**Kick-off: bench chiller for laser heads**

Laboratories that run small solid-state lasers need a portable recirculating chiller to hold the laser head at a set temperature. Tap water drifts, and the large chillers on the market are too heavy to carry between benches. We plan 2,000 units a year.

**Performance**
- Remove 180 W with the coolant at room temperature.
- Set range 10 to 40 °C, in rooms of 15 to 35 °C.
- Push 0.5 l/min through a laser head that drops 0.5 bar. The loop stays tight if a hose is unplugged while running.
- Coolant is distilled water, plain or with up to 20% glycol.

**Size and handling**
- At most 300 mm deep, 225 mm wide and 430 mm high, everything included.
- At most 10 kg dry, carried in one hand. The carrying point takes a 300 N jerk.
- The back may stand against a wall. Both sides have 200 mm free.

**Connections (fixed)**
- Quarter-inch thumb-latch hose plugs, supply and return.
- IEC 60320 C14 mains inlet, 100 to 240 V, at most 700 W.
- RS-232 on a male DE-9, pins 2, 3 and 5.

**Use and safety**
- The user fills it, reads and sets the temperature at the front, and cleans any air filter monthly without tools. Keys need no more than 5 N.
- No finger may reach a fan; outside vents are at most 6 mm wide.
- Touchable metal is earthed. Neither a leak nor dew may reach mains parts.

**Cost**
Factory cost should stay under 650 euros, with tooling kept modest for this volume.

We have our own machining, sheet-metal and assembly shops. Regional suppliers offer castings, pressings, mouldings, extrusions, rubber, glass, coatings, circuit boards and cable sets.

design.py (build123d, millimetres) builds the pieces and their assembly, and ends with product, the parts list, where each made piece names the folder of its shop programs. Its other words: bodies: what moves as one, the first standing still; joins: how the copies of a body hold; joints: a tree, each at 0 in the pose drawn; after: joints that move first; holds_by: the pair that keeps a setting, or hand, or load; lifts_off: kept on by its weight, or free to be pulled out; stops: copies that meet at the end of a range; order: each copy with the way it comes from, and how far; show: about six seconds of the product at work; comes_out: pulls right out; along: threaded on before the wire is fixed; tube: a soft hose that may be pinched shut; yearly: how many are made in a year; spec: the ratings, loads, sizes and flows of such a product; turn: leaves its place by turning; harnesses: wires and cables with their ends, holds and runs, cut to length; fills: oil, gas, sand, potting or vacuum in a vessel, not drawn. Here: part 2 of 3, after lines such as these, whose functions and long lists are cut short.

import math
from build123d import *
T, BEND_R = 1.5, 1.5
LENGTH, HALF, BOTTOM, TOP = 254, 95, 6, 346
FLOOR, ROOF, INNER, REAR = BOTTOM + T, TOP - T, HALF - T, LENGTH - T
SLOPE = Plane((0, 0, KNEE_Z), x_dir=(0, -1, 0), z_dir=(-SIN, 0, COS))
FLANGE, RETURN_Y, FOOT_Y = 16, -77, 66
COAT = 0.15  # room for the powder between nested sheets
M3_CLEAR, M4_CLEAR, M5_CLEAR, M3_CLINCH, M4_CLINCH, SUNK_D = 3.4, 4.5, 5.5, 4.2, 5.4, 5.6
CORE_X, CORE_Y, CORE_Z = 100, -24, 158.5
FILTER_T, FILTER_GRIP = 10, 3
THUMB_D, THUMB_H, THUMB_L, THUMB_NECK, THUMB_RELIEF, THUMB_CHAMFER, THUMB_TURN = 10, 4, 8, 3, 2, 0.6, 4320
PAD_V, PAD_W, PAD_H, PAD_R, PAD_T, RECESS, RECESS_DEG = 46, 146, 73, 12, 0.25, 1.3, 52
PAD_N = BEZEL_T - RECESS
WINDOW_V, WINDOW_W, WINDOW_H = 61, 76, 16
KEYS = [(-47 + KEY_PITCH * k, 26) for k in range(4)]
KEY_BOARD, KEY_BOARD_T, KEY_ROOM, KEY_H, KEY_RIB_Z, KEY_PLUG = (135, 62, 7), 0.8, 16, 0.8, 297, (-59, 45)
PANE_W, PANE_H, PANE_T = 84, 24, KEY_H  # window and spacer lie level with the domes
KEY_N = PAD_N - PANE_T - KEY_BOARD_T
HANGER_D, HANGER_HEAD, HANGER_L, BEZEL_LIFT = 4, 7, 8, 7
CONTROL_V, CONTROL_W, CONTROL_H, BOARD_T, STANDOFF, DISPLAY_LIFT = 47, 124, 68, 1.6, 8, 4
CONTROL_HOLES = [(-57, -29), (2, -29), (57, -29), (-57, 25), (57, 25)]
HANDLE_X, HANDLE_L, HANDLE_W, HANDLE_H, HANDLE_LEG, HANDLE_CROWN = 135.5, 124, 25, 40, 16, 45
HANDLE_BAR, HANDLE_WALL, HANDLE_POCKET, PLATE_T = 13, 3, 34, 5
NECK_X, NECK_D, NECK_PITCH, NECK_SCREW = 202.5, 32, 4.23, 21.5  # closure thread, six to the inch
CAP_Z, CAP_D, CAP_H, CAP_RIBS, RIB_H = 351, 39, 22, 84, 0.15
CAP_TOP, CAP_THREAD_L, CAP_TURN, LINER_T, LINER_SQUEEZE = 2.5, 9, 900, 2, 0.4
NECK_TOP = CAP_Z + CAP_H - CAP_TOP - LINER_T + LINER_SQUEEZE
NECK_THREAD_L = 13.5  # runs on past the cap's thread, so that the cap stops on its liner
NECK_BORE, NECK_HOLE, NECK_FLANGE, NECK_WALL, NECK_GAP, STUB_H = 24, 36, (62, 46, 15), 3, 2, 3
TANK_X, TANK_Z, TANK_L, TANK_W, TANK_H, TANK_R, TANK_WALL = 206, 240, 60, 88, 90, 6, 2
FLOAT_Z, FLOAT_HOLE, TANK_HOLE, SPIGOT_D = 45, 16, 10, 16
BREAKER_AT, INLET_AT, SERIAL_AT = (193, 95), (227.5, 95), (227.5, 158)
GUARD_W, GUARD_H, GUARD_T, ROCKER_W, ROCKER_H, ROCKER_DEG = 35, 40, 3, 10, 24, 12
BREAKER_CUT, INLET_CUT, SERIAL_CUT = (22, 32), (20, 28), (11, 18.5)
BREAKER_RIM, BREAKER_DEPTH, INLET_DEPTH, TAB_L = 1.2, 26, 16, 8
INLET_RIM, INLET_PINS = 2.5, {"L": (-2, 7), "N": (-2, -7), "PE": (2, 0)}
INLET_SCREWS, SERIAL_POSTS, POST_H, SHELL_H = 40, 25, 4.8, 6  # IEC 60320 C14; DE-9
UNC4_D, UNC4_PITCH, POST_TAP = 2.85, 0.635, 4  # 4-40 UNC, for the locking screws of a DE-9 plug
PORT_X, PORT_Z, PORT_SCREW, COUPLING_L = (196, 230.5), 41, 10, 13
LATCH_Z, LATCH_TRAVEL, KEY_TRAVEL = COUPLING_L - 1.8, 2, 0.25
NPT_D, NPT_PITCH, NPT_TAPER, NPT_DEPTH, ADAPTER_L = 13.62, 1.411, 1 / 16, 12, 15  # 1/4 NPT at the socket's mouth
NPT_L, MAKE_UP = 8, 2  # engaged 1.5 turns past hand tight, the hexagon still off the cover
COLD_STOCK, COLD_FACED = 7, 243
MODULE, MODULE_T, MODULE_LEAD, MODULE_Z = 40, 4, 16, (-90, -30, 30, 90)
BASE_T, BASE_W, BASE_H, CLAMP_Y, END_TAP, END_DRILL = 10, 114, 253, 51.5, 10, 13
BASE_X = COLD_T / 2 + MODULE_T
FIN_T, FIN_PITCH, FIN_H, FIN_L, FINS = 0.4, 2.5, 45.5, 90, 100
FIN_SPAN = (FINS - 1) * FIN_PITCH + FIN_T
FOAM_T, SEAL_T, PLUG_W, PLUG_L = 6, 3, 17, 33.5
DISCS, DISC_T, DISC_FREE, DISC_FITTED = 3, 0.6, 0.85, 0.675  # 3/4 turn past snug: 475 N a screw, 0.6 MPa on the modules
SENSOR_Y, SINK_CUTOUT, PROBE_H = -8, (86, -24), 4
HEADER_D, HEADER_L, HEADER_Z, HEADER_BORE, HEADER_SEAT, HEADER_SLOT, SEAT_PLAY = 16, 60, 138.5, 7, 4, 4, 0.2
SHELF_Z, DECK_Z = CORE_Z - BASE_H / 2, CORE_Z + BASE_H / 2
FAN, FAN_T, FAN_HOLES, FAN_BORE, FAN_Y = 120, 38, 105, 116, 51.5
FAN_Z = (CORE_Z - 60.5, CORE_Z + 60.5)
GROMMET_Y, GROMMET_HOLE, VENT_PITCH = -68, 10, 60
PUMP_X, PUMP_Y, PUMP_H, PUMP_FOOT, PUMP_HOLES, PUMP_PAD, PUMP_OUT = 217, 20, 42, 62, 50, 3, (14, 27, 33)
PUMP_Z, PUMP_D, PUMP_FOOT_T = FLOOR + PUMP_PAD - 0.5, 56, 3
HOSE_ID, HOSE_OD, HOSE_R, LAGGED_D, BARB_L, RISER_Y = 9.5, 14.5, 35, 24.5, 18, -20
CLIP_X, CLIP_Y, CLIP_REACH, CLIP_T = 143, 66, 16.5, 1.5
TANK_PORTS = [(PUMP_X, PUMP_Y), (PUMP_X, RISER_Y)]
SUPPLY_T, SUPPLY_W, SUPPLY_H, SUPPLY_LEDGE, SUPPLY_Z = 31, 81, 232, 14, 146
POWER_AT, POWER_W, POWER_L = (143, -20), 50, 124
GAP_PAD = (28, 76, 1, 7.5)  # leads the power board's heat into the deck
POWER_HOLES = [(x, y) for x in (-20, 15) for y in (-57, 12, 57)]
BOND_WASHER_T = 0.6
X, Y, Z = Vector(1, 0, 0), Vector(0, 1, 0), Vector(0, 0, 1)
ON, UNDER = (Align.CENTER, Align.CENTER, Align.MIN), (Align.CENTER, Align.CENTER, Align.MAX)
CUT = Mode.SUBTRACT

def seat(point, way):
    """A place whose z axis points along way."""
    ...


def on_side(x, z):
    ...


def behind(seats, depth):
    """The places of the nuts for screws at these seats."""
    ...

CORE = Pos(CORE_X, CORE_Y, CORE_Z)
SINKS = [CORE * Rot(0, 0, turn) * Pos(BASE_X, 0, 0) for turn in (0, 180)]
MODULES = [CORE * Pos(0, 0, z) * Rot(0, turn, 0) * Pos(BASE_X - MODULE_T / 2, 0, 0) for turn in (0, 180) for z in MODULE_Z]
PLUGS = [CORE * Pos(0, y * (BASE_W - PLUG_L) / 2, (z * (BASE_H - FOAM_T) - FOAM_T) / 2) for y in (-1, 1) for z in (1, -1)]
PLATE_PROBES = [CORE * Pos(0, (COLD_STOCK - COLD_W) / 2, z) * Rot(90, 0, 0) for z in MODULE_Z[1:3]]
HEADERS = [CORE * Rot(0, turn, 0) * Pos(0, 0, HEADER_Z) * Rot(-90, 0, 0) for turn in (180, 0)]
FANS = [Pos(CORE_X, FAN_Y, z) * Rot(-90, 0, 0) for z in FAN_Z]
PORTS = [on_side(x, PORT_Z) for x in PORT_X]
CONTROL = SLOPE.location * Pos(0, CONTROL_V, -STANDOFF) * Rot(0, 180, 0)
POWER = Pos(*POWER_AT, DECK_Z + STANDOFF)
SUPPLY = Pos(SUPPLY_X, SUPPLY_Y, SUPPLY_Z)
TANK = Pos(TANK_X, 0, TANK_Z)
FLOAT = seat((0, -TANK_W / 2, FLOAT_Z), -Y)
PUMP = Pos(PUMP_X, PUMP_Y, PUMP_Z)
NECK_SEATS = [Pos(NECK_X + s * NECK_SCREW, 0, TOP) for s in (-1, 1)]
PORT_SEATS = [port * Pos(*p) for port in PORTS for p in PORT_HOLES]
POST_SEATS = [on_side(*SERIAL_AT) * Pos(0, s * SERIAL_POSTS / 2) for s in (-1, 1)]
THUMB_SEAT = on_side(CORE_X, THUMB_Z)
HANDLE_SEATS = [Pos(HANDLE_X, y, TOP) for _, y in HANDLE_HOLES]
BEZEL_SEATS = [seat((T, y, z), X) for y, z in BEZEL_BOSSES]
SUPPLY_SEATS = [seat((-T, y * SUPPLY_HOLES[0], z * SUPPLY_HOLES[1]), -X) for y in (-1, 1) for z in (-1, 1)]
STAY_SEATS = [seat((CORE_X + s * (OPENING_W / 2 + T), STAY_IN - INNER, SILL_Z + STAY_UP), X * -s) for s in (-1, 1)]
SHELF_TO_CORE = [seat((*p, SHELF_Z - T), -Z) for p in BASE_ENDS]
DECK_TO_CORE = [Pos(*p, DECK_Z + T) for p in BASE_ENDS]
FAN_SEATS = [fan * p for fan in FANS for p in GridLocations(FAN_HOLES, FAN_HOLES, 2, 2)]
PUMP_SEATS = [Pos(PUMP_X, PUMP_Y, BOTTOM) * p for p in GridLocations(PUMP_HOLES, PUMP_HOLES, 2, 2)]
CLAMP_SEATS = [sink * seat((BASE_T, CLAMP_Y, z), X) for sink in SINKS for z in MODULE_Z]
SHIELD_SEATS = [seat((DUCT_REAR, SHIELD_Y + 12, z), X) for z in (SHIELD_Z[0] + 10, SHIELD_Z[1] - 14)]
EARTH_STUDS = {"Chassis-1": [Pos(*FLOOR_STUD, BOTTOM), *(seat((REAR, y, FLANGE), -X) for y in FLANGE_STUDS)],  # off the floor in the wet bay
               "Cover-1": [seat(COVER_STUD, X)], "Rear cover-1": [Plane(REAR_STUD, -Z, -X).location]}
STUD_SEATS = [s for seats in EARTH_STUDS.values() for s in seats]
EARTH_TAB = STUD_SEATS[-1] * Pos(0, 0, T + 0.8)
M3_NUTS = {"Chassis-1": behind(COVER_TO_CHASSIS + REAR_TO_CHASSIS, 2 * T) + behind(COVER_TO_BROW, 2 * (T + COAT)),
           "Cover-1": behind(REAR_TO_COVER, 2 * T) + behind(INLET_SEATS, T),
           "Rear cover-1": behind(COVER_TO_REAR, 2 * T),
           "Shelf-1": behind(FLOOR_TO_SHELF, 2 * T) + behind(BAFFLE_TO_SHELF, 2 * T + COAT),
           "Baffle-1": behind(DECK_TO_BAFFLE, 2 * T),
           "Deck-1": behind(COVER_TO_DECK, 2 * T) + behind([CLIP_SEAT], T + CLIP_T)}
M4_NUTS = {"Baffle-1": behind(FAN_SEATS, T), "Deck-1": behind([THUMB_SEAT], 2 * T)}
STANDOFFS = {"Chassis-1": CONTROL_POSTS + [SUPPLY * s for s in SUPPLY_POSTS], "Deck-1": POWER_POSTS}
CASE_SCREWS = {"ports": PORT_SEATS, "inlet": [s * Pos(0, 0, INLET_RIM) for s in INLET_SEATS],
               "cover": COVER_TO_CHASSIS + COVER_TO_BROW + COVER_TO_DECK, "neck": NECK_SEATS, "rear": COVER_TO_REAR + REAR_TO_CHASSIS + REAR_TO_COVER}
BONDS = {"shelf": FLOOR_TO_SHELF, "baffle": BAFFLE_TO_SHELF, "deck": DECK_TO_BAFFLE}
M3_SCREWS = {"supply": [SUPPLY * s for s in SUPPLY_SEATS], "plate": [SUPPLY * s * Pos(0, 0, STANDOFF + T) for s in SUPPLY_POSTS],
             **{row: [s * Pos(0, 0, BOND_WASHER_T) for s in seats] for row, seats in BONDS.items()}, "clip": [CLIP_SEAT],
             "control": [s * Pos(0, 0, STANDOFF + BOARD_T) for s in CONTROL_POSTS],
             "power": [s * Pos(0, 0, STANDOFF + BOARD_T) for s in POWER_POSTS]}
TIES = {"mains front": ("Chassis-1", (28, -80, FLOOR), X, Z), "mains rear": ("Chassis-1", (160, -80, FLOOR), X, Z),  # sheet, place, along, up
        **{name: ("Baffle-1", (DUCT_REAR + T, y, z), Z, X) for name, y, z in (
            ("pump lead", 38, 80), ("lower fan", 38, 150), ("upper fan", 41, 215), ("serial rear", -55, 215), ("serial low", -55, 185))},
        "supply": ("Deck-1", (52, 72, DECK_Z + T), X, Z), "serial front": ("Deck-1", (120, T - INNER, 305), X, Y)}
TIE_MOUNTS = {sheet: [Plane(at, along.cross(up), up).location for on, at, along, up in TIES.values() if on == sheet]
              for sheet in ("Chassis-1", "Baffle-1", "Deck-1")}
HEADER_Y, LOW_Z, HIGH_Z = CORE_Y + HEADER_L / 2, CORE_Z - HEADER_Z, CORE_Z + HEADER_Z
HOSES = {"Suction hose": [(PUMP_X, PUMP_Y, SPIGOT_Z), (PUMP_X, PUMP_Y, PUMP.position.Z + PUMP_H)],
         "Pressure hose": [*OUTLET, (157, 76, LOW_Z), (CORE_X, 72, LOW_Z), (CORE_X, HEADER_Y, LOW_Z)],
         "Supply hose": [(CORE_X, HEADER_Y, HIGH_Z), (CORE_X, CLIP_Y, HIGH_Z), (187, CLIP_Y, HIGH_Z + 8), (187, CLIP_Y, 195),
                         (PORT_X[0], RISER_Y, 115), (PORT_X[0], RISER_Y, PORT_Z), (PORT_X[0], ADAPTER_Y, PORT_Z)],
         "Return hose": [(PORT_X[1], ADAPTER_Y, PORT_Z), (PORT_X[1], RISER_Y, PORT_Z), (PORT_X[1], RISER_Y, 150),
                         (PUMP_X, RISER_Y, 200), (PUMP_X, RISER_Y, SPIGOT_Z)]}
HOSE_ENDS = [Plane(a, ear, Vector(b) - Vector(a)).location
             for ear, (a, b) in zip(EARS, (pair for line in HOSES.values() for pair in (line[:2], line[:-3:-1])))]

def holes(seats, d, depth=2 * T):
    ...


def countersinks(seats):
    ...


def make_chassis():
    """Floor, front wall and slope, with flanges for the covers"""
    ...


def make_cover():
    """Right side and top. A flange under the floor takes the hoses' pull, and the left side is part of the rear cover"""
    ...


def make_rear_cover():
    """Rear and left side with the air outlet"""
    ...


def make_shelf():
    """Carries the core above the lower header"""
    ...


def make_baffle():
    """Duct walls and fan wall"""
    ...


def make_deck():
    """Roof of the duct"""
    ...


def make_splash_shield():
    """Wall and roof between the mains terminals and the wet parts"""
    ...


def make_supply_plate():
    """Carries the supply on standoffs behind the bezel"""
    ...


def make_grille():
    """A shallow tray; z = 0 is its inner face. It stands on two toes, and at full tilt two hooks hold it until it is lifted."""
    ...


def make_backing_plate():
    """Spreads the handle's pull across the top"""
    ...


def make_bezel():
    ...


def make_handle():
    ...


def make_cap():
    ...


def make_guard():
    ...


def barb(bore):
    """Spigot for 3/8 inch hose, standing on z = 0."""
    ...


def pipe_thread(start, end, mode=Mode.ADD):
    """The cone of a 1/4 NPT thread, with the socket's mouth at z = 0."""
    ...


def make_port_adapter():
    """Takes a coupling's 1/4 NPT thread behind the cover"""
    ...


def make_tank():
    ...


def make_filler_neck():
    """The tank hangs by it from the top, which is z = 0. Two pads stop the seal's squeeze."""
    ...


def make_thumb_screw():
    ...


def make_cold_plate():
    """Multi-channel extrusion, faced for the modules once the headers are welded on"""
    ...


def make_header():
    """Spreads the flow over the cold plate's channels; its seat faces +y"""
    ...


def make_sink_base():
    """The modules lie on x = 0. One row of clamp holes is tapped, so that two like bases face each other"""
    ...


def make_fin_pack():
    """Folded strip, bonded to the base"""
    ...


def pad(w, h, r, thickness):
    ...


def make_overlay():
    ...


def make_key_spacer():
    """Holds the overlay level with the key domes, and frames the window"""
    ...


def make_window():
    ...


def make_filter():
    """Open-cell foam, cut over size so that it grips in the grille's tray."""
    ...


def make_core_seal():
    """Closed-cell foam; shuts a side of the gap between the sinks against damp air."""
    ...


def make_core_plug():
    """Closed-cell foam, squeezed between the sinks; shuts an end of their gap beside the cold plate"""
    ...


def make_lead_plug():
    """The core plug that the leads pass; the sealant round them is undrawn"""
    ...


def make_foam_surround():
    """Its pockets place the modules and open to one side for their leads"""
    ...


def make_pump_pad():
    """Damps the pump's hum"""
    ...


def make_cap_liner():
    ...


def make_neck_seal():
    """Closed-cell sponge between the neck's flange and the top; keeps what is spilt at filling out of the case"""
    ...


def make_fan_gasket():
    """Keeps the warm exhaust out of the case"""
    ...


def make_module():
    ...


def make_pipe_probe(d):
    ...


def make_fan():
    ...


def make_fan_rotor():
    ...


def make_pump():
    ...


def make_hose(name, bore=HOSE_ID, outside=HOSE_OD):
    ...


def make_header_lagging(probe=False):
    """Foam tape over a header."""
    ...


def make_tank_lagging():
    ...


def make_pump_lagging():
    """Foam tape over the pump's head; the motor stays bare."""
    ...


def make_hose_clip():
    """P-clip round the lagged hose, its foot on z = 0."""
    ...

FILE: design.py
def make_hose_clamp():
    with BuildPart() as part:
        add(ring(HOSE_OD - 0.8, HOSE_OD + 0.6, 6))
        with Locations((HOSE_OD / 2 + 1.2, 0)):
            Box(2.4, 3, 6, align=ON)
    return part.part


def make_tank_spigot():
    with BuildPart() as part:
        with Locations((0, 0, -TANK_WALL)):
            add(ring(7, TANK_HOLE, TANK_WALL))
        add(ring(7, SPIGOT_D, 3))
        with Locations((0, 0, 3)):
            add(barb(7))
    return part.part


def make_float_switch():
    """Goes in from outside; its nut swells the seal in the tank's wall."""
    with BuildPart() as part:
        add(hexagon(19, 6))
        Cylinder(5, 9, align=ON)
        Cylinder(6, 14, align=UNDER)
        with Locations((0, 0, -14)):
            Cylinder(5.5, 28, align=UNDER)
    return part.part


def grommet(bore, hole, outside, grip):
    with BuildPart() as part:
        add(ring(bore, hole, grip))
        with Locations((0, 0, -2), (0, 0, grip)):
            add(ring(bore, outside, 2))
    return part.part


def make_supply():
    """Lies on x = 0, with a terminal ledge at each end."""
    flat = (Align.MIN, Align.CENTER, Align.CENTER)
    with BuildPart() as part:
        Box(SUPPLY_T, SUPPLY_W, SUPPLY_H - 28, align=flat)
        Box(SUPPLY_LEDGE, SUPPLY_W, SUPPLY_H, align=flat)
        holes(SUPPLY_SEATS, 3, 7)
    return part.part


def make_breaker():
    w, h = BREAKER_CUT
    with BuildPart() as part:
        Box(w + 4, h + 3.5, BREAKER_RIM, align=ON)
        Box(w - 0.5, h - 0.5, BREAKER_DEPTH, align=UNDER)
        with BuildSketch(Plane.YZ):
            Polygon((h / 2 - 0.3, -T - 0.1), (h / 2 - 0.3, -7), (h / 2 + 0.6, -T - 0.1), align=None)
            mirror(about=Plane.YZ)
        extrude(amount=4, both=True)
        with Locations((0, h / 2 - 1.6), (0, 1.6 - h / 2)):
            Box(w, 1, 14, align=UNDER, mode=CUT)
        Box(ROCKER_W + 0.4, ROCKER_H + 2, 12, mode=CUT)
        with Locations((0, 0, -BREAKER_DEPTH)), GridLocations(11, 20, 2, 2):
            Box(6.3, 0.8, TAB_L, align=UNDER)
    return part.part


def make_rocker():
    with BuildPart() as part:
        with BuildSketch(Plane.YZ):
            Polygon((-13, -2), (13, -2), (13, 6.5), (0, 4.5), (-13, 6.5), align=None)
            Circle(ROCKER_H / 2, mode=Mode.INTERSECT)
            fillet(vertices().sort_by_distance((0, 4.5))[0], 20)
        extrude(amount=ROCKER_W / 2, both=True)
    return part.part


def make_inlet():
    """IEC 60320 C14, earth pin toward the rear."""
    w, h = INLET_CUT
    with BuildPart() as part:
        with BuildSketch():
            Polygon((11.5, -18), (11.5, 18), (0, 26.5), (-11.5, 18), (-11.5, -18), (0, -26.5), align=None)
            fillet(vertices(), 4)
        extrude(amount=INLET_RIM)
        add(pad(20.5, 30.5, 3, INLET_RIM + 1.5))
        Box(w - 0.4, h - 0.4, INLET_DEPTH, align=UNDER)
        with BuildSketch(Plane.XY.offset(INLET_RIM + 1.5)):
            Rectangle(16.3, 24.5)
            chamfer(vertices().group_by(Axis.X)[-1], 5)
        extrude(amount=-17, mode=CUT)
        for pin, at in INLET_PINS.items():
            with Locations((*at, -INLET_DEPTH)):
                Box(4, 2, 18 if pin == "PE" else 15, align=ON)
                Box(6.3, 0.8, TAB_L, align=UNDER)
        countersinks([(0, s * INLET_SCREWS / 2, INLET_RIM) for s in (-1, 1)])
    return part.part


def d_shell(more):
    with BuildSketch() as shell:
        Trapezoid(18.6 + 2 * more, 9 + 2 * more, 80, rotation=90)
        fillet(vertices(), 2.6 + more)
    return shell.sketch


def make_serial_plug():
    """DE-9 male; z = 0 is the front of its flange."""
    with BuildPart() as part:
        Box(12.5, 31, 1, align=UNDER)
        extrude(d_shell(0), amount=SHELL_H, both=True)
        extrude(d_shell(-0.4), amount=SHELL_H, mode=CUT)
        with Locations(*[(1.42 * (-1) ** k, 1.385 * (k - 4)) for k in range(9)]):
            Cylinder(0.5, 5, align=ON)
        holes(GridLocations(0, SERIAL_POSTS, 1, 2), 3.2)
    return part.part


def make_dust_cap():
    with BuildPart() as part:
        add(pad(12.5, 19.8, 4, POST_H))
        fillet(edges().group_by(Axis.Z)[-1], 0.5)
        extrude(d_shell(0), amount=POST_H - 0.9, mode=CUT)
        extrude(d_shell(0) - d_shell(-0.5), amount=SHELL_H - T, mode=CUT)
        with Locations((0, 0, POST_H - 0.3)):
            add(pad(7, 14, 2, 1), mode=CUT)
    return part.part


def make_jack_post():
    with BuildPart() as part:
        add(hexagon(5, POST_H))
        Cylinder(1.5, 6, align=UNDER)
        holes([(0, 0, POST_H)], UNC4_D, POST_TAP)
    return part.part


def make_coupling():
    """Quarter-inch thumb-latch socket with shut-off valve and a 1/4 NPT tail."""
    with BuildPart() as part:
        with Locations(Pos(0, 0, MAKE_UP) * Rot(0, 0, 30)):
            add(hexagon(17.5, 4))
            Cylinder(8.5, COUPLING_L - MAKE_UP, align=ON)
        with Locations((0, 0, COUPLING_L)):
            Cylinder(9.3, 4, align=UNDER)
            Box(12, 20, 1, align=UNDER, mode=CUT)
        with Locations((0, 0, LATCH_Z - 0.1)):
            Box(13.8, 20, 1, align=ON, mode=CUT)
        with Locations((0, 12, 5)):
            Box(14, 7, 10, align=ON, mode=CUT)
        with Locations(seat((0, 0, -T), -Z)):
            pipe_thread(-T - MAKE_UP, NPT_L)
        Cylinder(5, COUPLING_L, align=ON, mode=CUT)
        Cylinder(3.2, T + NPT_L, align=UNDER, mode=CUT)
        with Locations((0, -7.2, LATCH_Z - 1)):
            Cylinder(1, 3, align=ON)
    return part.part


def make_latch():
    tab = 8.5 + LATCH_TRAVEL
    with BuildPart() as part:
        with BuildSketch():
            Polygon((-5, -10), (5, -10), (6.8, -8), (6.8, 6), (4.5, 8), (4.5, tab), (-4.5, tab), (-4.5, 8), (-6.8, 6), (-6.8, -8), align=None)
            Circle(5.4, mode=CUT)
            with Locations((0, -6)):
                SlotOverall(5, 2.4, rotation=90, mode=CUT)
        extrude(amount=0.8)
        with BuildSketch(Plane.XZ.offset(-tab)):
            with Locations((0, -2.6)):
                RectangleRounded(12, 6.8, 1.5)
        extrude(amount=-0.8)
    return part.part


def make_display():
    """20 x 2 characters, on its pin header and two spacers; its outline is sized to the window"""
    with BuildPart() as part:
        with Locations((0, 13)):
            Box(40.6, 2.5, DISPLAY_LIFT, align=ON)
        with Locations((-43, -12), (43, -12)):
            Cylinder(2, DISPLAY_LIFT, align=ON)
        with Locations((0, 0, DISPLAY_LIFT)):
            Box(92, 30, 1.6, align=ON)
            Box(84, 24, 7, align=ON)
    return part.part


def make_key_switch():
    with BuildPart() as part:
        Box(5.2, 5.2, KEY_H / 2, align=ON)
        holes([(0, 0, KEY_H / 2)], 4.1, KEY_TRAVEL + 0.05)
    return part.part


def make_key_plunger():
    """The switch's snap dome, drawn flat"""
    with BuildPart() as part:
        with Locations((0, 0, KEY_H)):
            Cylinder(2, KEY_H / 2 + 0.05, align=UNDER)
    return part.part


def make_key_board():
    """The membrane keypad's circuit, bonded to the bezel"""
    with BuildPart() as part:
        add(pad(*KEY_BOARD, KEY_BOARD_T))
        with Locations((0, WINDOW_V - PAD_V)):
            add(pad(WINDOW_W + 1, WINDOW_H + 1, 1, KEY_BOARD_T), mode=CUT)
    return part.part


def board(w, h, screw_holes):
    with BuildPart() as part:
        add(pad(w, h, 2, BOARD_T))
        holes(screw_holes, 3.2)
    return part.part


def make_control_board():
    return board(CONTROL_W, CONTROL_H, CONTROL_HOLES)


def make_power_board():
    return board(POWER_W, POWER_L, POWER_HOLES)


def make_tie_mount():
    with BuildPart() as part:
        Box(12.5, 12.5, 1.2, align=ON)
        Box(7, 4, 4, align=ON)
        with Locations((0, 0, 1.2)):
            Box(4, 4, 1.6, align=ON, mode=CUT)
    return part.part


# Standard parts

def ring(bore, outside, height):
    with BuildPart() as part:
        Cylinder(outside / 2, height, align=ON)
        Hole(bore / 2)
    return part.part


def hexagon(flats, height, bore=0):
    with BuildPart() as part:
        with BuildSketch():
            RegularPolygon(flats / 2, 6, major_radius=False)
        extrude(amount=height)
        if bore:
            Hole(bore / 2)
    return part.part


def cross_recess(d, top):
    with BuildPart() as recess:
        with BuildSketch(Plane.XZ, Plane.YZ):
            Polygon((-0.55 * d, top), (-0.15 * d, top - 0.5 * d), (0.15 * d, top - 0.5 * d), (0.55 * d, top), align=None)
        extrude(amount=0.12 * d, both=True)
    return recess.part


def make_pan_screw(d, length):
    head, high = {UNC4_D: (5.5, 2), 2.9: (5.5, 2.4), 3: (5.6, 2.4), 4: (8, 3.1), 5: (9.5, 3.7)}[d]
    with BuildPart() as part:
        Cylinder(head / 2, high, align=ON)
        fillet(edges().sort_by(Axis.Z)[-1], high / 2)
        Cylinder(d / 2, length, align=UNDER)
        add(cross_recess(d, high), mode=CUT)
    return part.part


def make_hanger_screw():
    with BuildPart() as part:
        Cylinder(1.45, HANGER_L, align=UNDER)
        Cylinder(HANGER_D / 2, T + 2 * COAT, align=ON)
        with Locations((0, 0, T + 2 * COAT)):
            Cylinder(HANGER_HEAD / 2, 2, align=ON)
            add(cross_recess(2.9, 2), mode=CUT)
    return part.part


def make_case_screw():
    with BuildPart() as part:
        Cone(1.5, SUNK_D / 2, SUNK_D / 2 - 1.5, align=UNDER)
        Cylinder(1.5, 6, align=UNDER)
        add(cross_recess(3, 0), mode=CUT)
    return part.part


def make_clamp_screw():
    with BuildPart() as part:
        Cylinder(3.5, 4, align=ON)
        Cylinder(2, 35, align=UNDER)
        with Locations((0, 0, 1.8)):
            add(hexagon(3, 3), mode=CUT)
    return part.part


def make_disc_spring():
    """At its free height."""
    with BuildPart() as part:
        with BuildSketch(Plane.XZ):
            Polygon((5, 0), (5, DISC_T), (2.1, DISC_FREE), (2.1, DISC_FREE - DISC_T), align=None)
        revolve(axis=Axis.Z)
    return part.part


def make_clinch_nut(d, shank, body, high):
    with BuildPart() as part:
        Cylinder(body / 2, high, align=ON)
        Cylinder(shank / 2, 0.9, align=UNDER)
        Hole(d / 2)
    return part.part


def make_lock_nut(d, flats):
    with BuildPart() as part:
        add(hexagon(flats, 0.8 * d, d))
        add(ring(d, flats - 0.4, d + 1))
    return part.part


def make_earth_tab():
    with BuildPart() as part:
        Cylinder(4, 0.8, align=ON)
        Box(TAB_L, 6.3, 0.8, align=(Align.MIN, Align.CENTER, Align.MIN))
        with Locations((TAB_L, 0)):
            Box(0.8, 6.3, TAB_L + 2, align=ON)
        Hole(2.15)
    return part.part


def make_stud(d, length):
    with BuildPart() as part:
        Cylinder(d / 2, length, align=ON)
    return part.part


def make_foot():
    with BuildPart() as part:
        Cone(8, 10, BOTTOM, align=UNDER)
    return part.part


if __name__ == "__main__":
    case_screw, m3_screw, m4_screw = make_case_screw(), make_pan_screw(3, 6), make_pan_screw(4, 10)
    fan_screw, cap_screw = make_pan_screw(4, 45), make_pan_screw(UNC4_D, POST_TAP)
    bezel_screw, handle_screw, clamp_screw = make_pan_screw(2.9, 9.5), make_pan_screw(5, 16), make_clamp_screw()
    m3_nut, m4_nut = make_clinch_nut(3, M3_CLINCH, 6.3, 1.5), make_clinch_nut(4, M4_CLINCH, 7.9, 2)
    standoff, plain_nut, earth_nut = ring(3, M3_CLINCH, STANDOFF), hexagon(5.5, 2.4, 3), hexagon(7, 3.2, 4)
    washer, bond_washer, disc_spring, cap_washer = ring(4.3, 8, 0.8), ring(3.2, 6, BOND_WASHER_T), make_disc_spring(), ring(3.2, 7, 0.5)
    m3_insert, m5_insert = mirror(ring(3, 4, 5), Plane.XY), mirror(ring(5, 6, 8), Plane.XY)
    header, base, fin_pack, module = make_header(), make_sink_base(), make_fin_pack(), make_module()
    surround, seal, fan, rotor = make_foam_surround(), make_core_seal(), make_fan(), make_fan_rotor()
    adapter, coupling, latch, post = make_port_adapter(), make_coupling(), make_latch(), make_jack_post()
    spigot, hose_clamp, foot, tie_mount = make_tank_spigot(), make_hose_clamp(), make_foot(), make_tie_mount()
    key_switch, key_plunger, hanger, plug = make_key_switch(), make_key_plunger(), make_hanger_screw(), make_core_plug()
    slope, stack = SLOPE.location, [Pos(0, 0, 1 + k * DISC_FITTED + k % 2 * DISC_FREE) * Rot(k % 2 * 180, 0, 0) for k in range(DISCS)]
    assembly = Compound(children=[
        Location() * make_chassis(),  # Chassis-1
        Location() * make_cover(),  # Cover-1
        Location() * make_rear_cover(),  # Rear cover-1
        Location() * make_shelf(),  # Shelf-1
        Location() * make_baffle(),  # Baffle-1
        Location() * make_deck(),  # Deck-1
        Location() * make_splash_shield(),  # Splash shield-1
        Location() * make_bezel(),  # Bezel-1
        slope * Pos(0, PAD_V, PAD_N) * make_overlay(),  # Keypad overlay-1
        slope * Pos(0, PAD_V, PAD_N - PANE_T) * make_key_spacer(),  # Key spacer-1
        slope * Pos(0, PAD_V, KEY_N) * make_key_board(),  # Key board-1
        slope * Pos(0, WINDOW_V, PAD_N - PANE_T) * make_window(),  # Window-1
        slope * Pos(0, WINDOW_V, -STANDOFF) * make_display(),  # Display-1
        *[slope * Pos(*k, PAD_N - PANE_T) * key_switch for k in KEYS],  # Key switch
        *[slope * Pos(*k, PAD_N - PANE_T) * key_plunger for k in KEYS],  # Key plunger
        CONTROL * make_control_board(),  # Control board-1
        POWER * make_power_board(),  # Power board-1
        POWER * Pos(0, 0, T - STANDOFF) * pad(*GAP_PAD),  # Gap pad-1
        SUPPLY * make_supply(),  # Power supply-1
        SUPPLY * make_supply_plate(),  # Supply plate-1
        on_side(CORE_X, CORE_Z) * make_grille(),  # Grille-1
        on_side(CORE_X, CORE_Z) * Pos(0, 0, -FILTER_T) * make_filter(),  # Filter-1
        THUMB_SEAT * Pos(0, 0, T) * make_thumb_screw(),  # Thumb screw-1
        Pos(HANDLE_X, 0, TOP) * make_handle(),  # Handle-1
        Pos(HANDLE_X, 0, ROOF - PLATE_T) * make_backing_plate(),  # Backing plate-1
        TANK * make_tank(),  # Tank-1
        TANK * make_tank_lagging(),  # Tank lagging-1
        Pos(NECK_X, 0, ROOF) * make_filler_neck(),  # Filler neck-1
        Pos(NECK_X, 0, ROOF - NECK_GAP) * make_neck_seal(),  # Neck seal-1
        Pos(NECK_X, 0, CAP_Z) * make_cap(),  # Filler cap-1
        Pos(NECK_X, 0, NECK_TOP - LINER_SQUEEZE) * make_cap_liner(),  # Cap liner-1
        TANK * FLOAT * Pos(0, 0, 2) * make_float_switch(),  # Float switch-1
        TANK * FLOAT * Pos(0, 0, -TANK_WALL) * grommet(11.6, FLOAT_HOLE + 0.4, 18.5, TANK_WALL),  # Float seal-1
        *[seat((*p, TANK_Z), -Z) * spigot for p in TANK_PORTS],  # Tank spigot
        CORE * make_cold_plate(),  # Cold plate-1
        *[h * header for h in HEADERS],  # Header
        Pos(CORE_X, CORE_Y, LOW_Z) * Rot(0, 180, 0) * make_header_lagging(),  # Lower lagging-1
        Pos(CORE_X, CORE_Y, HIGH_Z) * make_header_lagging(probe=True),  # Upper lagging-1
        Pos(CORE_X, SENSOR_Y, HIGH_Z) * make_pipe_probe(HEADER_D),  # Thermistor-1
        PLATE_PROBES[0] * make_pipe_probe(COLD_STOCK),  # Plate thermistor-1
        PLATE_PROBES[1] * make_pipe_probe(COLD_STOCK),  # Coolant cut-out-1
        Pos(*SINK_CUTOUT, DECK_Z) * pad(7, 15, 1, 4),  # Sink cut-out-1
        *[m * module for m in MODULES],  # Peltier module
        *[CORE * Pos(x, 0, 0) * Rot(0, 90, 0) * surround for x in (BASE_X - FOAM_T, -BASE_X)],  # Foam surround
        *[s * base for s in SINKS],  # Sink base
        *[s * Plane((BASE_T, FIN_L / 2, (FIN_T - FIN_SPAN) / 2), Z, X).location * fin_pack for s in SINKS],  # Fin pack
        *[CORE * Rot(s * 90, 0, 0) * Pos(0, 0, BASE_W / 2) * seal for s in (1, -1)],  # Core seal
        PLUGS[0] * make_lead_plug(),  # Lead plug-1
        *[p * plug for p in PLUGS[1:]],  # Core plug
        *[f * fan for f in FANS],  # Fan
        *[f * rotor for f in FANS],  # Fan rotor
        Pos(CORE_X, INNER, CORE_Z) * Rot(90, 0, 0) * make_fan_gasket(),  # Fan gasket-1
        PUMP * make_pump(),  # Pump-1
        PUMP * make_pump_lagging(),  # Pump lagging-1
        Pos(PUMP_X, PUMP_Y, FLOOR) * make_pump_pad(),  # Pump pad-1
        Location() * make_hose("Suction hose"),  # Suction hose-1
        Location() * make_hose("Pressure hose"),  # Pressure hose-1
        Location() * make_hose("Supply hose"),  # Supply hose-1
        Location() * make_hose("Return hose"),  # Return hose-1
        Location() * make_hose("Suction hose", HOSE_OD, LAGGED_D),  # Suction hose lagging-1
        Location() * make_hose("Pressure hose", HOSE_OD, LAGGED_D),  # Pressure hose lagging-1
        Location() * make_hose("Supply hose", HOSE_OD, LAGGED_D),  # Supply hose lagging-1
        Location() * make_hose("Return hose", HOSE_OD, LAGGED_D),  # Return hose lagging-1
        Pos(CLIP_X, CLIP_Y, DECK_Z + T) * make_hose_clip(),  # Hose clip-1
        *[e * Pos(0, 0, 4) * hose_clamp for e in HOSE_ENDS],  # Hose clamp
        *[p * adapter for p in behind(PORTS, T)],  # Port adapter
        *[p * coupling for p in PORTS],  # Coupling
        *[p * Pos(0, 0, LATCH_Z) * latch for p in PORTS],  # Coupling latch
        on_side(*BREAKER_AT) * make_breaker(),  # Breaker-1
        on_side(*BREAKER_AT) * Rot(ROCKER_DEG, 0, 0) * make_rocker(),  # Rocker-1
        on_side(*BREAKER_AT) * make_guard(),  # Switch guard-1
        on_side(*INLET_AT) * make_inlet(),  # Mains inlet-1
        on_side(*SERIAL_AT) * Pos(0, 0, -T) * make_serial_plug(),  # Serial plug-1
        on_side(*SERIAL_AT) * make_dust_cap(),  # Dust cap-1
        *[s * post for s in POST_SEATS],  # Jack post
        *[s * plain_nut for s in behind(POST_SEATS, T + 1)],  # Post nut
        *[s * Pos(0, 0, 2 * T) * washer for s in SHIELD_SEATS],  # Shield washer
        *[s * Pos(0, 0, 2 * T + 0.8) * make_lock_nut(4, 7) for s in SHIELD_SEATS],  # Shield nut
        *[s * make_stud(4, 10) for s in SHIELD_SEATS],  # Shield stud
        *[s * make_stud(3, 6) for s in STAY_SEATS],  # Grille stud
        *[s * Pos(0, 0, POST_H) * cap_washer for s in POST_SEATS],  # Post washer
        *[s * Pos(0, 0, POST_H + 0.5) * cap_screw for s in POST_SEATS],  # Post screw
        *[s * case_screw for seats in CASE_SCREWS.values() for s in seats],  # Case screw
        *[s * bond_washer for seats in BONDS.values() for s in seats],  # Bond washer
        *[s * m3_screw for seats in M3_SCREWS.values() for s in seats],  # Screw M3
        *[s * m4_screw for s in SHELF_TO_CORE + DECK_TO_CORE],  # Screw M4
        *[s * Pos(0, 0, FAN_T) * fan_screw for s in FAN_SEATS],  # Fan screw
        *[s * make_stud(3, 12) for s in PUMP_SEATS],  # Pump stud
        *[s * Pos(0, 0, PUMP_Z - BOTTOM + PUMP_FOOT_T) * make_lock_nut(3, 5.5) for s in PUMP_SEATS],  # Pump nut
        BEZEL_SEATS[0] * bezel_screw,  # Bezel screw-1
        *[s * Pos(0, 0, -T) * hanger for s in BEZEL_SEATS[1:]],  # Hanger screw
        *[s * handle_screw for s in behind(HANDLE_SEATS, T + PLATE_T)],  # Handle screw
        *[s * ring(4.3, 12, 1) for s in CLAMP_SEATS],  # Clamp washer
        *[s * disc * disc_spring for disc in stack for s in CLAMP_SEATS],  # Disc washer
        *[s * Pos(0, 0, 1 + DISCS * DISC_FITTED) * clamp_screw for s in CLAMP_SEATS],  # Clamp screw
        *[s * m3_nut for seats in M3_NUTS.values() for s in seats],  # Clinch nut M3
        *[s * m4_nut for seats in M4_NUTS.values() for s in seats],  # Clinch nut M4
        *[s * standoff for seats in STANDOFFS.values() for s in seats],  # Standoff
        *[s * Pos(0, 0, -T) * m3_insert for s in PORT_SEATS + NECK_SEATS],  # Insert M3
        *[s * m5_insert for s in behind(HANDLE_SEATS, 0)],  # Insert M5
        *[s * make_stud(4, 12) for s in STUD_SEATS],  # Earth stud
        *[s * Pos(0, 0, T) * washer for s in STUD_SEATS],  # Earth washer
        *[s * Pos(0, 0, T + 1.6) * earth_nut for s in STUD_SEATS],  # Earth nut

        EARTH_TAB * make_earth_tab(),  # Earth tab-1
        Pos(CORE_X, GROMMET_Y, DECK_Z) * grommet(7.5, GROMMET_HOLE, 13, T),  # Grommet-1
        *[s * tie_mount for seats in TIE_MOUNTS.values() for s in seats],  # Tie mount
        *[Pos(x, y, BOTTOM) * foot for x in (18, 236) for y in (-FOOT_Y, FOOT_Y)],  # Foot
    ])


def copies(piece, count):
    return [f"{piece}-{k + 1}" for k in range(count)]


def listed(piece, table):
    """Each copy of a fastener, with its row of the table and its seat."""
    rows = [(row, s) for row, seats in table.items() for s in seats]
    return [(name, *row) for name, row in zip(copies(piece, len(rows)), rows)]


def put(names, way, travel=40):
    return {"put": [names] if isinstance(names, str) else names, "from": way, "travel": travel}


def fit(piece, table, row, travel=25):
    """Steps that put one row of fasteners in, each along its own axis."""
    ways = {}
    for name, key, s in listed(piece, table):
        if key == row:
            ways.setdefault(tuple(round(c, 4) for c in Plane(s).z_dir), []).append(name)
    return [put(names, way, travel) for way, names in ways.items()]


def bond(row):
    return [*fit("Bond washer", BONDS, row), *fit("Screw M3", M3_SCREWS, row)]


def with_nuts(copy):
    return [{"put": [copy]}, *(put(name, Plane(s).z_dir, 25) for piece, table in {**PRESSED, "Tie mount": TIE_MOUNTS}.items()
                               for name, sheet, s in listed(piece, table) if sheet == copy)]


def thread(male, d, pitch, start, end, at=(0, 0)):
    return {"male": male, "d": d, "pitch": pitch, "from": [*at, start], "to": [*at, end]}


def made(name, material, finish, **more):
    return {name: {"folder": name.lower().replace(" ", "_"), "material": material, "finish": finish, **more}}


def unit(name, material, finish, grams, **more):
    return {"bought": name, "material": material, "finish": finish, "grams": grams, **more}


def hose_on(hose):
    # The hose is flexed onto its barbs with both clamps already on it
    return {"put": [f"{hose}-1"], "in_place": "threaded"}


def pinch(*clamps):
    return {"put": [f"Hose clamp-{k}" for k in clamps], "along": f"{list(HOSES)[(clamps[0] - 1) // 2]}-1"}


def lag(name):
    """A foam tube is slid on each hose beforehand, and pushed back while the clamps are pinched; tape is wound on the rest."""
    return {"put": [f"{name} lagging-1"], **({"along": f"{name}-1"} if name in HOSES else {"in_place": "wound"})}


PRESSED = {"Clinch nut M3": M3_NUTS, "Clinch nut M4": M4_NUTS, "Standoff": STANDOFFS, "Earth stud": EARTH_STUDS,
           "Pump stud": {"Chassis-1": PUMP_SEATS}, "Shield stud": {"Baffle-1": SHIELD_SEATS}, "Grille stud": {"Cover-1": STAY_SEATS}}
SHEET, BLACK = "aluminium 5052-H32", "#1f1e20 paint"
CAP_THREAD = thread(False, NECK_D, NECK_PITCH, NECK_TOP - CAP_Z - CAP_THREAD_L, CAP_H - CAP_TOP - LINER_T)
NECK_THREAD = thread(True, NECK_D, NECK_PITCH, NECK_TOP - ROOF, NECK_TOP - ROOF - NECK_THREAD_L)
PORT_THREAD = thread(False, NPT_D, NPT_PITCH, 0, NPT_DEPTH)
FAN_NAME, BREAKER_NAME = "brushless fan 120 x 38, 12 V 8 W", "two-pole rocker switch with thermal circuit breaker 250 V 8 A, snap-in"
COUPLING_NAME, KEY_NAME = "quick coupling socket 1/4 inch, valved, 1/4 NPT", "snap-dome tactile switch 5.2 x 5.2 x 0.8, 2.5 N"
BARBS = ["Tank spigot-1", "Pump-1", "Pump-1", "Header-1", "Header-2", "Port adapter-1", "Port adapter-2", "Tank spigot-2"]
TAPED = {"Pump": "Pump-1", "Lower": "Header-1", "Upper": "Header-2"}
CLAMPS, STACKS = {"core": CLAMP_SEATS}, dict.fromkeys(range(DISCS), CLAMP_SEATS)
UP_SLOPE = SLOPE.z_dir


# Wiring

def end(on, by, at, out, **more):
    return {"on": on, "by": by, "at": at, "out": out, **more}


def socket(board_name, ref, **more):
    return {"board": f"{board_name} board-1", "ref": ref, **more}


def ties(*names, lift=6.5, **more):
    return {name: {"tie": f"Tie mount-{k}", "at": Vector(at) + up * lift, "along": along, **more}
            for k, (name, (_, at, along, up)) in enumerate(TIES.items(), 1) if name in names}


def inlet_tab(pin):
    return end("Mains inlet-1", "spade 6.3", (on_side(*INLET_AT) * Pos(*INLET_PINS[pin], -INLET_DEPTH - TAB_L)).position, Y)


def breaker_tab(u, v):
    return end("Breaker-1", "spade 6.3", (on_side(*BREAKER_AT) * Pos(5.5 * u, 10 * v, -BREAKER_DEPTH - TAB_L)).position, Y)


def supply_terminal(y, way):
    return end("Power supply-1", "fork M4", (SUPPLY * Pos(SUPPLY_LEDGE, y, way * (SUPPLY_H / 2 - 8))).position, Z * way, row=X)


def earth_ring(k, out, **more):
    washer_top = Plane(STUD_SEATS[k - 1]).offset(T + 0.8)
    return end(f"Earth stud-{k}", "ring M4", washer_top.origin, out, row=washer_top.z_dir, **more)


def plate_probe(name, k):
    return end(name, "lead", (PLATE_PROBES[k] * Pos(0, 0, COLD_STOCK / 2 + PROBE_H)).position, -Y)


def taped(on, x, y, z):
    return {"tape": {"by": "tape", "on": on, "at": (CORE_X + x, y, z), "along": Z}}


def module_string(name, side, ref, first, reach):
    """Four modules in series, black lead to red. TEC_A cools, and feeds the free red lead: the top one of the rear bank,
    the bottom one of the front bank."""
    def lead(k, pole):
        return end(f"Peltier module-{k}", "lead", (MODULES[k - 1] * Pos(0, -MODULE / 2, MODULE_LEAD * pole)).position, -Y)

    red, black, chain = 1, -1, range(first, first + 4)[::-side]
    high, low = ("red", "black")[::side]
    lane = CORE_X + side * 1.8
    return [*({"name": f"{name} link {k}", "after": f"Peltier module-{first}", "ends": {"a": lead(a, black), "b": lead(b, red)}, "runs": [["a", 48, "b"]],
               "wires": [[f"{name} {k}", "a.1", "b.1", "AWG20 red", 4.5]]} for k, (a, b) in enumerate(zip(chain, chain[1:]), 1)),
            {"name": f"{name} string", "after": f"Peltier module-{first}",
             "ends": {"red": lead(chain[0], red), "black": lead(chain[-1], black), "board": socket("Power", ref, after="@core", fitted_in_place=True)},
             "holds": {"fork": {"at": (lane, GROMMET_Y, DECK_Z - 10), "along": Z}, **taped(f"Sink base-{first // 4 + 1}", side * (BASE_X - 1), GROMMET_Y, CORE_Z)},
             "runs": [[low, 125, "tape", 120, "fork"], [high, 29, "fork"], ["fork", 94, (lane, GROMMET_Y, 300), reach, "board"]],
             "wires": [[f"TEC_A_{name.upper()}", "board.1", "red.1", "AWG20 red", 4.5], ["TEC_B", "board.2", "black.1", "AWG20 black", 4.5]]}]


LINK = dict(zip("+12V_LOGIC GND PWM_A PWM_B ENABLE FAN_ON PUMP_ON LEVEL".split(), "red black yellow orange white blue violet grey".split()))
KEY_NETS = "KEY1 KEY2 KEY3 KEY4 GND"
MAINS, EARTH = "AWG18 600 V", "AWG18 600 V green-yellow"
HARNESSES = [
    {"name": "Inlet live", "after": "Mains inlet-1", "ends": {"a": inlet_tab("L"), "b": breaker_tab(1, 1)}, "runs": [["a", 46, "b"]],
     "wires": [["L", "a.1", "b.1", f"{MAINS} brown", 6]]},
    {"name": "Inlet neutral", "after": "Mains inlet-1", "ends": {"a": inlet_tab("N"), "b": breaker_tab(1, -1)}, "runs": [["a", 46, "b"]],
     "wires": [["N", "a.1", "b.1", f"{MAINS} blue", 6]]},
    {"name": "Mains", "after": "@supply",  # the supply is wired before the core goes in, with slack to draw it out at the front
     "ends": {"l": breaker_tab(-1, 1), "n": breaker_tab(-1, -1), "psu_l": supply_terminal(-30, -1), "psu_n": supply_terminal(-20, -1)},
     "holds": ties("mains front", "mains rear"),
     "runs": [["n", 125, (176, -42, 60), (176, -70, 20), "mains rear"], ["l", 145, (172, -42, 80), (172, -66, 22), "mains rear"], ["mains rear", 134, "mains front"],
              ["mains front", 130, (12, -84, 45), (16, -70, 55), (12, -60, 17), "psu_l"], ["mains front", 140, (16, -86, 45), (22, -70, 55), (18, -58, 14), "psu_n"]],
     "wires": [["L1", "l.1", "psu_l.1", f"{MAINS} brown", 6], ["N1", "n.1", "psu_n.1", f"{MAINS} blue", 6]]},
    {"name": "Earth", "after": "Mains inlet-1", "ends": {"inlet": inlet_tab("PE"), "stud": earth_ring(2, Z, after="@cover")},
     "runs": [["inlet", 110, (245, -46, 75), "stud"]], "wires": [["PE", "inlet.1", "stud.1", EARTH]]},
    {"name": "Cover earth", "after": "@cover", "ends": {"cover": earth_ring(5, -Z), "stud": earth_ring(3, Z)},
     "runs": [["cover", 110, (180, -72, 58), (230, -74, 62), "stud"]], "wires": [["PE", "cover.1", "stud.1", EARTH]]},
    {"name": "Rear earth", "after": "Earth washer-4",
     "ends": {"stud": earth_ring(4, Z), "tab": end("Earth tab-1", "spade 6.3", (EARTH_TAB * Pos(TAB_L, 0, TAB_L + 2)).position, -X)},
     "runs": [["stud", 105, (212, 82, 50), "tab"]], "wires": [["PE", "stud.1", "tab.1", EARTH]]},
    {"name": "Supply earth", "after": "Earth washer-1", "ends": {"psu": supply_terminal(-10, -1), "stud": earth_ring(1, -Y)},
     "runs": [["psu", 85, "stud"]], "wires": [["PE", "psu.1", "stud.1", EARTH]]},
    {"name": "48 V", "after": "@supply",
     "ends": {"board": socket("Power", "J1", after="@core"), **{f"t{k}": supply_terminal(10 * k - 15, 1) for k in (1, 2, 3, 4)}},
     "holds": ties("supply", lift=7.2, after="@core"),
     "runs": [*([f"t{k}", 150 - 10 * k, (20 + 2 * k, 36, 276), (29, 67, 286), "supply"] for k in (1, 2, 3, 4)), ["supply", 120, (85, 62, 318), (108, 36, 330), "board"]],
     "wires": [[net, f"t{k}.1", f"board.{k}", f"AWG18 {colour}", 5.2]
               for k, (net, colour) in enumerate([("+48V", "red")] * 2 + [("GND", "black")] * 2, 1)]},
    *module_string("Rear", 1, "J2", 1, (118, -62, 324)), *module_string("Front", -1, "J3", 5, (116, -73, 326)),
    {"name": "Motors", "after": "Pump nut-1",
     "ends": {"board": socket("Power", "J4"), "pump": end("Pump-1", "lead", (PUMP_X - PUMP_D / 2, PUMP_Y, PUMP_Z + 14), -X),
              **{f"fan{k}": end(f"Fan-{k}", "lead", (CORE_X + FAN / 2, 82, z - 40), X) for k, z in enumerate(FAN_Z, 1)}},
     "holds": ties("pump lead", "lower fan", "upper fan", lift=6),
     "runs": [["pump", 75, "pump lead", 73, "lower fan", 68, "upper fan", 145, (170, 48, 280), (160, 44, 320), "board"],
              ["fan1", 115, (171, 60, 100), "lower fan"], ["fan2", 70, (169, 55, 190), "upper fan"]],
     "wires": [wire for k, (load, net, amps) in enumerate((("fan1", "FANS", 0.7), ("fan2", "FANS", 0.7), ("pump", "PUMP", 1.3)))
               for wire in ([f"+12V_{net}", f"board.{2 * k + 1}", f"{load}.1", "AWG24 red", amps], [net, f"board.{2 * k + 2}", f"{load}.2", "AWG24 black", amps])]},
    {"name": "Link", "after": "@core",  # either cut-out breaks ENABLE, and the bridge stops without the processor
     "ends": {"control": socket("Control", "J1"), "power": socket("Power", "J5"), "sink": end("Sink cut-out-1", "lead", Vector(*SINK_CUTOUT, DECK_Z + 3) - X * 3.5, -X)},
     "holds": {"fork": {"at": (77, 9, 305), "along": X}},
     "runs": [["control", 20, "fork", 68, (102, 8, 322), "power"], ["fork", 45, "sink"]],
     "wires": [*([net, f"control.{k}", f"power.{k}", f"AWG26 {colour}", 0.1] for k, (net, colour) in enumerate(LINK.items(), 1) if net != "ENABLE"),
               *(["ENABLE", a, b, "AWG26 white"] for a, b in (("control.5", "sink.1"), ("sink.2", "power.5")))]},
    {"name": "Cut-out", "after": "@cold plate",
     "ends": {"board": socket("Power", "J7", after="@core", fitted_in_place=True, keyed="red housing"), "plate": plate_probe("Coolant cut-out-1", 1)},
     "holds": taped("Sink base-1", BASE_X - 1.1, GROMMET_Y - 4, 240),
     "runs": [["plate", 66, "tape", 148, (CORE_X, GROMMET_Y - 2.3, 276), (CORE_X, GROMMET_Y - 2.3, 295), (130, -81, 318), "board"]],
     "wires": [["ENABLE", "board.1", "plate.1", "AWG26 white"], ["RUN", "board.3", "plate.2", "AWG26 white"]]},
    {"name": "Sensor", "after": "@cold plate",
     "ends": {"board": socket("Control", "J2", after="@core", fitted_in_place=True), "plate": plate_probe("Plate thermistor-1", 0),
              "outlet": end("Thermistor-1", "lead", (CORE_X, SENSOR_Y, HIGH_Z + HEADER_D / 2 + PROBE_H), Z)},
     "holds": taped("Sink base-2", 1.1 - BASE_X, GROMMET_Y - 4, 220),
     "runs": [["outlet", 60, (90, -10, 323), "board"],
              ["plate", 108, "tape", 146, (CORE_X, GROMMET_Y + 2.3, 276), (CORE_X, GROMMET_Y + 2.3, 295), (78, -50, 300), "board"]],
     "wires": [["NTC", "board.1", "outlet.1", "AWG26 white"], ["GND", "board.2", "outlet.2", "AWG26 black"],
               ["PLATE", "board.3", "plate.1", "AWG26 blue"], ["GND", "board.4", "plate.2", "AWG26 black"]]},
    {"name": "Keypad", "after": "Keypad overlay-1", "ends": {"keys": socket("Key", "J1"), "control": socket("Control", "J5", after="@bezel")},
     "runs": [["keys", 55, (41, 70, 299), "control"]],
     "wires": [[net, f"keys.{k}", f"control.{k}", "AWG28 grey"] for k, net in enumerate(KEY_NETS.split(), 1)]},
    {"name": "Level", "after": "@tank",
     "ends": {"board": socket("Power", "J6"), "float": end("Float switch-1", "lead", (TANK * FLOAT * Pos(0, 0, 11)).position, -Y)},
     "runs": [["float", 75, (190, -70, 312), "board"]],
     "wires": [["LEVEL", "board.1", "float.1", "AWG26 grey"], ["GND", "board.2", "float.2", "AWG26 black"]]},
    {"name": "Serial", "after": "@core",
     "ends": {"board": socket("Control", "J3"), "port": end("Serial plug-1", "solder", (on_side(*SERIAL_AT) * Pos(0, 0, -T - SHELL_H)).position, Y, row=Z)},
     "holds": ties("serial front", "serial rear", "serial low", lift=5.3),
     "runs": [{"via": ["board", 85, (82, -72, 304), "serial front", 155, (174, -84, 298), "serial rear", 31, "serial low", 100, (200, -55, 160), "port"],
               "cover": "twisted"}],
     "wires": [["RX232", "board.1", "port.2", "AWG26 white"], ["TX232", "board.2", "port.3", "AWG26 yellow"], ["GND", "board.3", "port.5", "AWG26 black"]]},
]

product = {
    "name": "Thermoelectric recirculating chiller",
    "yearly": 2000,
    "pieces": {
        **made("Chassis", SHEET, BLACK), **made("Cover", SHEET, BLACK), **made("Rear cover", SHEET, BLACK), **made("Grille", SHEET, BLACK),
        **made("Shelf", SHEET, BLACK), **made("Baffle", SHEET, BLACK), **made("Deck", SHEET, BLACK), **made("Splash shield", SHEET, BLACK),
        **made("Backing plate", SHEET, "aluminium"),
        **made("Supply plate", SHEET, "aluminium"),
        **made("Bezel", "ABS V0", "#1b1e21 plastic"),
        **made("Handle", "PA6-GF30", "#202124 plastic"),
        **made("Switch guard", "ABS V0", "#85888b plastic"),
        **made("Filler cap", "PP", "white plastic", threads=[CAP_THREAD]),
        **made("Tank", "HDPE", "black plastic"),
        **made("Filler neck", "HDPE", "black plastic", threads=[NECK_THREAD]),
        **made("Port adapter", "acetal (POM)", "white plastic", threads=[PORT_THREAD]),
        **made("Thumb screw", "brass C360", "brass", threads=[thread(True, 4, 0.7, -THUMB_RELIEF, -THUMB_L)]),
        **made("Cold plate", "aluminium 6063-T6", "nickel"),
        **made("Header", "aluminium 6061-T6", "nickel"),
        **made("Sink base", "aluminium 6063-T6", "aluminium"),
        **made("Fin pack", "aluminium 1050-H14", "aluminium"),
        **made("Keypad overlay", "PC", "#e6e6e6 plastic", flexible=True),
        **made("Key spacer", "PET", "white plastic"),
        **made("Window", "PC", "clear"),
        **made("Filter", "foam", "#0c0d16 foam"),
        **made("Foam surround", "foam", "#b9a57c foam"),
        **made("Core seal", "foam", "#b9a57c foam"), **made("Core plug", "foam", "#b9a57c foam"), **made("Lead plug", "foam", "#b9a57c foam"),
        **made("Pump pad", "rubber EPDM", "black rubber"),
        **made("Fan gasket", "foam", "#17181a foam"),
        **made("Neck seal", "foam", "#17181a foam"),
        **made("Cap liner", "rubber EPDM", "black rubber"),
        **made("Control board", "FR4", "green"),
        **made("Key board", "FR4", "green"),
        **made("Power board", "FR4", "green"),
        "Display": unit("LCD module 20 x 2 with green LED backlight, 5 V 0.3 W", "glass", "#6fae2c plastic", 30),
        "Key switch": unit(KEY_NAME, "PA6", "black plastic", 0.02),
        "Key plunger": unit(KEY_NAME, "stainless steel 304", "stainless steel", 0.02),
        "Power supply": unit("enclosed isolated power supply, 100-240 V to 48 V 500 W, fused", "aluminium", "aluminium", 900, threads=[
            {"male": False, "d": 3, "pitch": 0.5, "from": s.position, "to": s.position + X * 7} for s in SUPPLY_SEATS]),
        # The clamp screws hold the modules between plate and sinks; the thermal paste on both faces is undrawn
        "Peltier module": unit("Peltier module 40 x 40 x 4, 127 couples, lapped, edge sealed, 12 V 4.5 A (Imax 6 A)", "alumina", "white ceramic", 24),
        "Thermistor": unit("NTC thermistor 10k, pipe saddle probe", "epoxy", "black plastic", 2),
        "Plate thermistor": unit("NTC thermistor 10k, small saddle probe", "epoxy", "black plastic", 1),
        "Coolant cut-out": unit("bimetal thermal cut-out, pipe saddle, opens at 60 C", "PPS-GF40", "black plastic", 2),
        "Sink cut-out": unit("bimetal thermal cut-out 15 x 7 x 4, opens at 85 C", "PPS-GF40", "white plastic", 2),
        "Gap pad": unit("thermal gap pad 28 x 76 x 7.5, 3 W/mK", "silicone", "#7f9bb3 rubber", 45),
        "Fan": unit(FAN_NAME, "PBT-GF30", "black plastic", 190),
        "Fan rotor": unit(FAN_NAME, "PBT-GF30", "black plastic", 90),
        "Pump": unit("sealless brushless centrifugal pump 12 V 15 W, 7 m head", "PPS-GF40", "black plastic", 260),
        **{hose: {"bought": "EPDM hose 9.5 x 14.5", "material": "rubber EPDM", "finish": "black rubber", "tube": HOSE_OD} for hose in HOSES},
        **{f"{hose} lagging": {"bought": "closed-cell foam pipe insulation 15 x 5", "material": "foam", "finish": "#17181a foam"} for hose in HOSES},
        **{f"{name} lagging": {"bought": "self-adhesive closed-cell foam tape 50 x 3, two layers", "material": "foam", "finish": "#17181a foam"} for name in ("Tank", *TAPED)},
        "Hose clip": unit("nylon P-clip 24", "PA6", "white plastic", 2),
        "Hose clamp": unit("ear hose clamp 15.7", "stainless steel 304", "stainless steel", 2),
        "Tank spigot": unit("spin-weld hose barb 3/8 inch", "HDPE", "black plastic", 2),
        "Float switch": unit("side-entry reed float level sensor", "PP", "white plastic", 12),
        "Float seal": unit("tank grommet 12 x 16", "rubber EPDM", "black rubber", 2),
        "Coupling": unit(COUPLING_NAME, "acetal (POM)", "#dedcd0 plastic", 9, threads=[thread(True, NPT_D, NPT_PITCH, MAKE_UP, -T - NPT_L)]),
        "Coupling latch": unit(COUPLING_NAME, "stainless steel 304", "stainless steel", 1.5),
        "Breaker": unit(BREAKER_NAME, "PA6", "black plastic", 28),
        "Rocker": unit(BREAKER_NAME, "PA6", "black plastic", 2),
        "Mains inlet": unit("IEC 60320 C14 flange inlet 250 V 10 A", "PA6", "black plastic", 12),
        "Serial plug": unit("D-sub DE-9 male panel connector, solder cups", "steel", "nickel", 7),
        "Dust cap": unit("DE-9 antistatic dust cap", "LDPE", "#a82a66 plastic", 1),
        "Jack post": unit("D-sub jack post, 4-40 inside, M3 stud", "brass", "nickel", 1,
                          threads=[thread(True, 3, 0.5, 0, -6), thread(False, UNC4_D, UNC4_PITCH, POST_H, POST_H - POST_TAP)]),
        "Post screw": unit("pan head screw 4-40 x 5/32", "steel", "zinc steel", 0.4, threads=[thread(True, UNC4_D, UNC4_PITCH, 0, -POST_TAP)]),
